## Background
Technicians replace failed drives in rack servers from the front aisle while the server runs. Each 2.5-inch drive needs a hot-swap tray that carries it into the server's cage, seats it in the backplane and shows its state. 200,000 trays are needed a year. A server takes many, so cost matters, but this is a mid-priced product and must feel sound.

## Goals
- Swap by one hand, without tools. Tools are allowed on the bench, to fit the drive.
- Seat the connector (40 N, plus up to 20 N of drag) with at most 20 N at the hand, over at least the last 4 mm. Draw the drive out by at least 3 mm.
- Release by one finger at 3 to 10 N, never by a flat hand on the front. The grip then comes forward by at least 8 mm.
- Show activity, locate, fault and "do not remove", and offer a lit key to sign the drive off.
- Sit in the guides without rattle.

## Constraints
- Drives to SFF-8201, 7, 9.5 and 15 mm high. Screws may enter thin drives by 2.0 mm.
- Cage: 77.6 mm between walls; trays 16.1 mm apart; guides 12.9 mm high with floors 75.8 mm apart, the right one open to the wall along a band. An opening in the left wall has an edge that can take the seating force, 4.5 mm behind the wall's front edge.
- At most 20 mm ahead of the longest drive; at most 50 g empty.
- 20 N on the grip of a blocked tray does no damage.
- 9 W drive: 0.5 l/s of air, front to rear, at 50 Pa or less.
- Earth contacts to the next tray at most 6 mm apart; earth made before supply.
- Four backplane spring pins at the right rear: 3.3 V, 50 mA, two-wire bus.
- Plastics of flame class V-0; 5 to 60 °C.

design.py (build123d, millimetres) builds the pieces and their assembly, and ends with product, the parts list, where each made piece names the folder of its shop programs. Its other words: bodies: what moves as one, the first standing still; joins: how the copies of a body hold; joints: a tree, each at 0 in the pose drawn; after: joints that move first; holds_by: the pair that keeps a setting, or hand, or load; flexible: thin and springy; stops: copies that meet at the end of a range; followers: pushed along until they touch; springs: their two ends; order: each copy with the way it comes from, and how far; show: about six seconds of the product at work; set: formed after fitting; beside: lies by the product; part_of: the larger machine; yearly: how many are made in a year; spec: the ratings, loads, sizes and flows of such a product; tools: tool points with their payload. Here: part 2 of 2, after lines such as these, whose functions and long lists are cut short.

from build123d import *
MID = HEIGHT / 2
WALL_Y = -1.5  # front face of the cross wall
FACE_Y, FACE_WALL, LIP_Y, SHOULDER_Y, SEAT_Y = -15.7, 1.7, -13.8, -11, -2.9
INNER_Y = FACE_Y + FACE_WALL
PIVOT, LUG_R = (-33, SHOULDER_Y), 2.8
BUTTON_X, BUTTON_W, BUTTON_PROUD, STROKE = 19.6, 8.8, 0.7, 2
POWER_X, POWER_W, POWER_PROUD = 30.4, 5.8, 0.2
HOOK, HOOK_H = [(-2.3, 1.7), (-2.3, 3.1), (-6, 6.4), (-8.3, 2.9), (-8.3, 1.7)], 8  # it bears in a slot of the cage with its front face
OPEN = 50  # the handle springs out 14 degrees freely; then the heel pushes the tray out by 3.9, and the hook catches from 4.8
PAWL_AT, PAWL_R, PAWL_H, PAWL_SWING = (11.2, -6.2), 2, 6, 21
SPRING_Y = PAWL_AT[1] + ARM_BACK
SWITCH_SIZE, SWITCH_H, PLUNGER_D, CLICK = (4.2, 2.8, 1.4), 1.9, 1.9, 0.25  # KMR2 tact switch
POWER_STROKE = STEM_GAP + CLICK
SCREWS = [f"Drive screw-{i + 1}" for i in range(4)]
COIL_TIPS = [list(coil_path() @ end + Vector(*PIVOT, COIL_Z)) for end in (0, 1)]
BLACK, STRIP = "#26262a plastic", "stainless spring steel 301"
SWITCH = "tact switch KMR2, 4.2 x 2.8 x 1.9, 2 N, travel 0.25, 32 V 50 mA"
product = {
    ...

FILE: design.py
    "pieces": {
        "Frame": {"folder": "frame", "material": "stainless steel 304", "finish": "stainless steel"},
        "EMI shield": {"folder": "shield", "material": STRIP, "finish": "stainless steel", "flexible": True},
        "Side spring": {"folder": "side_spring", "material": STRIP, "finish": "stainless steel", "flexible": True},
        "Leaf spring": {"folder": "leaf_spring", "material": STRIP, "finish": "stainless steel", "flexible": True},
        "Left runner": {"folder": "left_runner", "material": "PC-ABS V0", "finish": BLACK, "set": True},
        "Right runner": {"folder": "right_runner", "material": "PC-ABS V0", "finish": BLACK, "set": True},
        "Housing": {"folder": "housing", "material": "PC-ABS V0", "finish": BLACK, "set": True},
        "Handle": {"folder": "handle", "material": "PBT-GF30 V0", "finish": BLACK},
        "Lens": {"folder": "lens", "material": "PC V0", "finish": "#34343c plastic"},
        "Button": {"folder": "button", "material": "PC V0", "finish": "#b8357a plastic"},  # translucent: the "do not remove" lamp shines through it
        "Power button": {"folder": "power_button", "material": "PC V0", "finish": BLACK},  # smoked, and black only until it is lit
        "Light guide": {"folder": "light_guide", "material": "PC V0", "finish": "clear"},
        "Pawl": {"folder": "pawl", "material": "PA6 V0", "finish": BLACK},
        "Handle spring": {"folder": "handle_spring", "material": STRIP, "finish": "stainless steel", "flexible": True},
        "Latch spring": {"folder": "latch_spring", "material": "spring steel", "finish": "steel"},
        "Indicator board": {"folder": "indicator_board", "material": "FR4", "finish": "green plastic"},
        "Contact board": {"folder": "contact_board", "material": "FR4", "finish": BLACK},
        "Film": {"folder": "film", "material": "polyimide", "finish": "#b8741a plastic", "flexible": True},
        "Pin": {"folder": "pin", "material": "stainless steel 304", "finish": "stainless steel"},
        "Pivot pin": {"folder": "pivot_pin", "material": STRIP, "finish": "stainless steel"},  # spring-hard wire
        "Rivet": {"bought": "semi-tubular flat-head rivet 1.2 x 2", "material": "brass C260", "finish": "brass"},
        "Flat cable": {"bought": "polyimide flat cable for hot-bar soldering, 4 ways at 0.5, 0.1 thick, 114 long, tinned ends on opposite sides",
                       "material": "polyimide", "finish": "#b8741a plastic", "flexible": True},
        "Power switch": {"bought": SWITCH, "finish": "stainless steel"},
        "Switch plunger": {"bought": SWITCH, "finish": BLACK},
        "Drive screw": {"bought": "countersunk screw M3x3.5, small head, cross recess", "material": "cold-heading steel C10C", "finish": "nickel"},
    },
    "bodies": {"frame": ["Frame-1"], "handle": ["Handle-1", "Lens-1"], "button": ["Button-1"], "pawl": ["Pawl-1"],
               "power": ["Power button-1"], "plunger": ["Switch plunger-1"]},

    "joins": [
        ["Left runner-1", "Frame-1", "stake"], ["Right runner-1", "Frame-1", "stake"],
        ["Housing-1", "Frame-1", "stake"], ["Housing-1", "EMI shield-1", "stake"],
        ["Pivot pin-1", "Housing-1", "press"], ["Pin-1", "Housing-1", "press"], ["Lens-1", "Handle-1", "glue"],
        *[[f"Rivet-{i}", held, "stake"] for i in (1, 2) for held in ("Frame-1", "Contact board-1")],
        ["Film-1", "Frame-1", "glue"], ["Flat cable-1", "Film-1", "glue"],
        ["Flat cable-1", "Indicator board-1", "solder"], ["Flat cable-1", "Contact board-1", "solder"], ["Power switch-1", "Indicator board-1", "solder"],
    ],
    "joints": [
        {"name": "button", "type": "slide", "on": "frame", "moves": "button", "at": [BUTTON_X, INNER_Y, MID], "axis": [0, 1, 0], "range": [0, STROKE]},
        {"name": "pawl", "type": "hinge", "on": "frame", "moves": "pawl", "at": [*PAWL_AT, MID], "axis": [0, 0, 1], "range": [0, PAWL_SWING]},
        {"name": "handle", "type": "hinge", "on": "frame", "moves": "handle", "at": [*PIVOT, MID], "axis": [0, 0, -1], "range": [0, OPEN],
         "after": {"button": STROKE}, "holds_by": ["Pawl-1", "Handle-1"]},
        {"name": "power", "type": "slide", "on": "frame", "moves": "power", "at": [POWER_X, INNER_Y, MID], "axis": [0, 1, 0], "range": [0, POWER_STROKE]},
        {"name": "plunger", "type": "slide", "on": "frame", "moves": "plunger", "at": [POWER_X, SEAT_Y, MID], "axis": [0, 1, 0], "range": [0, CLICK]},
    ],
    "followers": [{"joint": "pawl", "between": ["Pawl-1", "Button-1", "Handle-1"], "toward": -1},
                  {"joint": "plunger", "between": ["Switch plunger-1", "Power button-1"], "toward": -1}],
    "stops": [
        {"joint": "button", "at": 0, "between": ["Button-1", "Housing-1"]},
        {"joint": "button", "at": STROKE, "between": ["Button-1", "Frame-1"]},
        {"joint": "handle", "at": 0, "between": ["Handle-1", "Housing-1"]},  # here the pawl drops in with 0.2 to spare
        {"joint": "handle", "at": OPEN, "between": ["Handle-1", "Housing-1"]},
        {"joint": "power", "at": 0, "between": ["Power button-1", "Housing-1"]},
        {"joint": "plunger", "at": CLICK, "between": ["Switch plunger-1", "Power switch-1"]},
    ],
    "springs": [
        {"copy": "Latch spring-1", "from": ["frame", [BUTTON_X, WALL_Y, MID]], "to": ["pawl", [BUTTON_X, SPRING_Y, MID]]},
        {"copy": "Handle spring-1", "from": ["frame", COIL_TIPS[1]], "to": ["handle", COIL_TIPS[0]]},
    ],
    "order": [
        {"put": ["Frame-1"]},
        {"put": ["Left runner-1"], "from": [-1, 0, 0], "travel": 10},
        {"group": "right rail", "steps": [
            {"put": ["Right runner-1"]},
            {"put": ["Leaf spring-1", "Leaf spring-2", "Side spring-1"], "from": [-1, 0, 0], "travel": 10}]},
        {"put": ["@right rail"], "from": [1, 0, 0], "travel": 10},
        {"group": "circuit", "steps": [
            {"put": ["Indicator board-1"]},
            {"put": ["Power switch-1", "Switch plunger-1"], "from": [0, -1, 0], "travel": 10},
            {"put": ["Flat cable-1"], "from": [0, 1, 0], "travel": 10},
            {"put": ["Contact board-1"], "from": [0, 0, 1], "travel": 15}]},
        # the cable bends: it is hooked into the flange's slit, laid on the ledge and slid in under the tab
        {"put": ["@circuit"], "path": [[-8, 0, 0], [0, -12, 0], [0, 0, -20]]},
        {"put": ["Rivet-1", "Rivet-2"], "from": [0, 1, 0], "travel": 10},
        {"put": ["Film-1"], "from": [0, 0, 1], "travel": 20},
        {"group": "front", "steps": [
            {"put": ["Housing-1"]},
            {"put": ["Button-1", "Power button-1", "Light guide-1"], "from": [0, 1, 0], "travel": 20},
            {"put": ["Pawl-1"], "path": [[1.5, 0, 0], [0, 15, 0]]},
            {"put": ["Pin-1"], "from": [0, 0, 1], "travel": 20},
            {"put": ["Latch spring-1"], "from": [0, 1, 0], "travel": 15}]},
        {"put": ["@front"], "from": [0, -1, 0], "travel": 20},
        {"put": ["EMI shield-1"], "from": [0, 1, 0], "travel": 20},
        {"group": "lever", "steps": [
            {"put": ["Handle-1"]},
            {"put": ["Lens-1"], "from": [0, -1, 0], "travel": 10},
            {"put": ["Handle spring-1"], "from": [0, 0, -1], "travel": 10}]},
        {"put": ["@lever"], "path": [[-1.5, 0, 0], [0, -20, 0]]},
        {"put": ["Pivot pin-1"], "from": [0, 0, -1], "travel": 20},
        {"put": SCREWS, "from": [0, 0, 1], "travel": 10},
    ],
    "beside": SCREWS,
    "show": [
        {"light": True, "seconds": 0.6},
        {"move": {"power": POWER_STROKE}, "seconds": 0.3},
        {"move": {"power": 0}, "seconds": 0.3},
        {"move": {"button": STROKE}, "seconds": 0.8},
        {"move": {"handle": OPEN}, "seconds": 1},
        {"move": {"button": 0}, "seconds": 0.6},
        {"move": {"handle": 8}, "seconds": 1.4},
        {"move": {"handle": 0}, "seconds": 1.2},
    ],
    "spec": {
        "mates": [["Frame-1", "drive 2.5 bay"]],
        "swap": {"pull": [0, -1, 0], "grip": "Handle-1", "release": "button", "tools": False},
        "air": {"in": [0, -1, 0], "watts": 9, "rise": 15},
        "volts": 3.3, "watts": 0.15, "grams": 40,
        "work": [{"drive": "button", "by": "finger", "out": "pawl", "travel": PAWL_SWING}],
        "loads": [{"joint": "handle", "newtons": 20}, {"joint": "button", "newtons": 10}, {"joint": "power", "newtons": 10},
                  # the connector's mating force on the hook; the springs' drag adds 20, and the drive screws take both from the frame
                  {"on": "Handle-1", "newtons": 40, "way": [0, 1, 0], "at": [PIVOT[0] + HOOK[2][0], PIVOT[1] + HOOK[0][1], MID]}],
    },
}
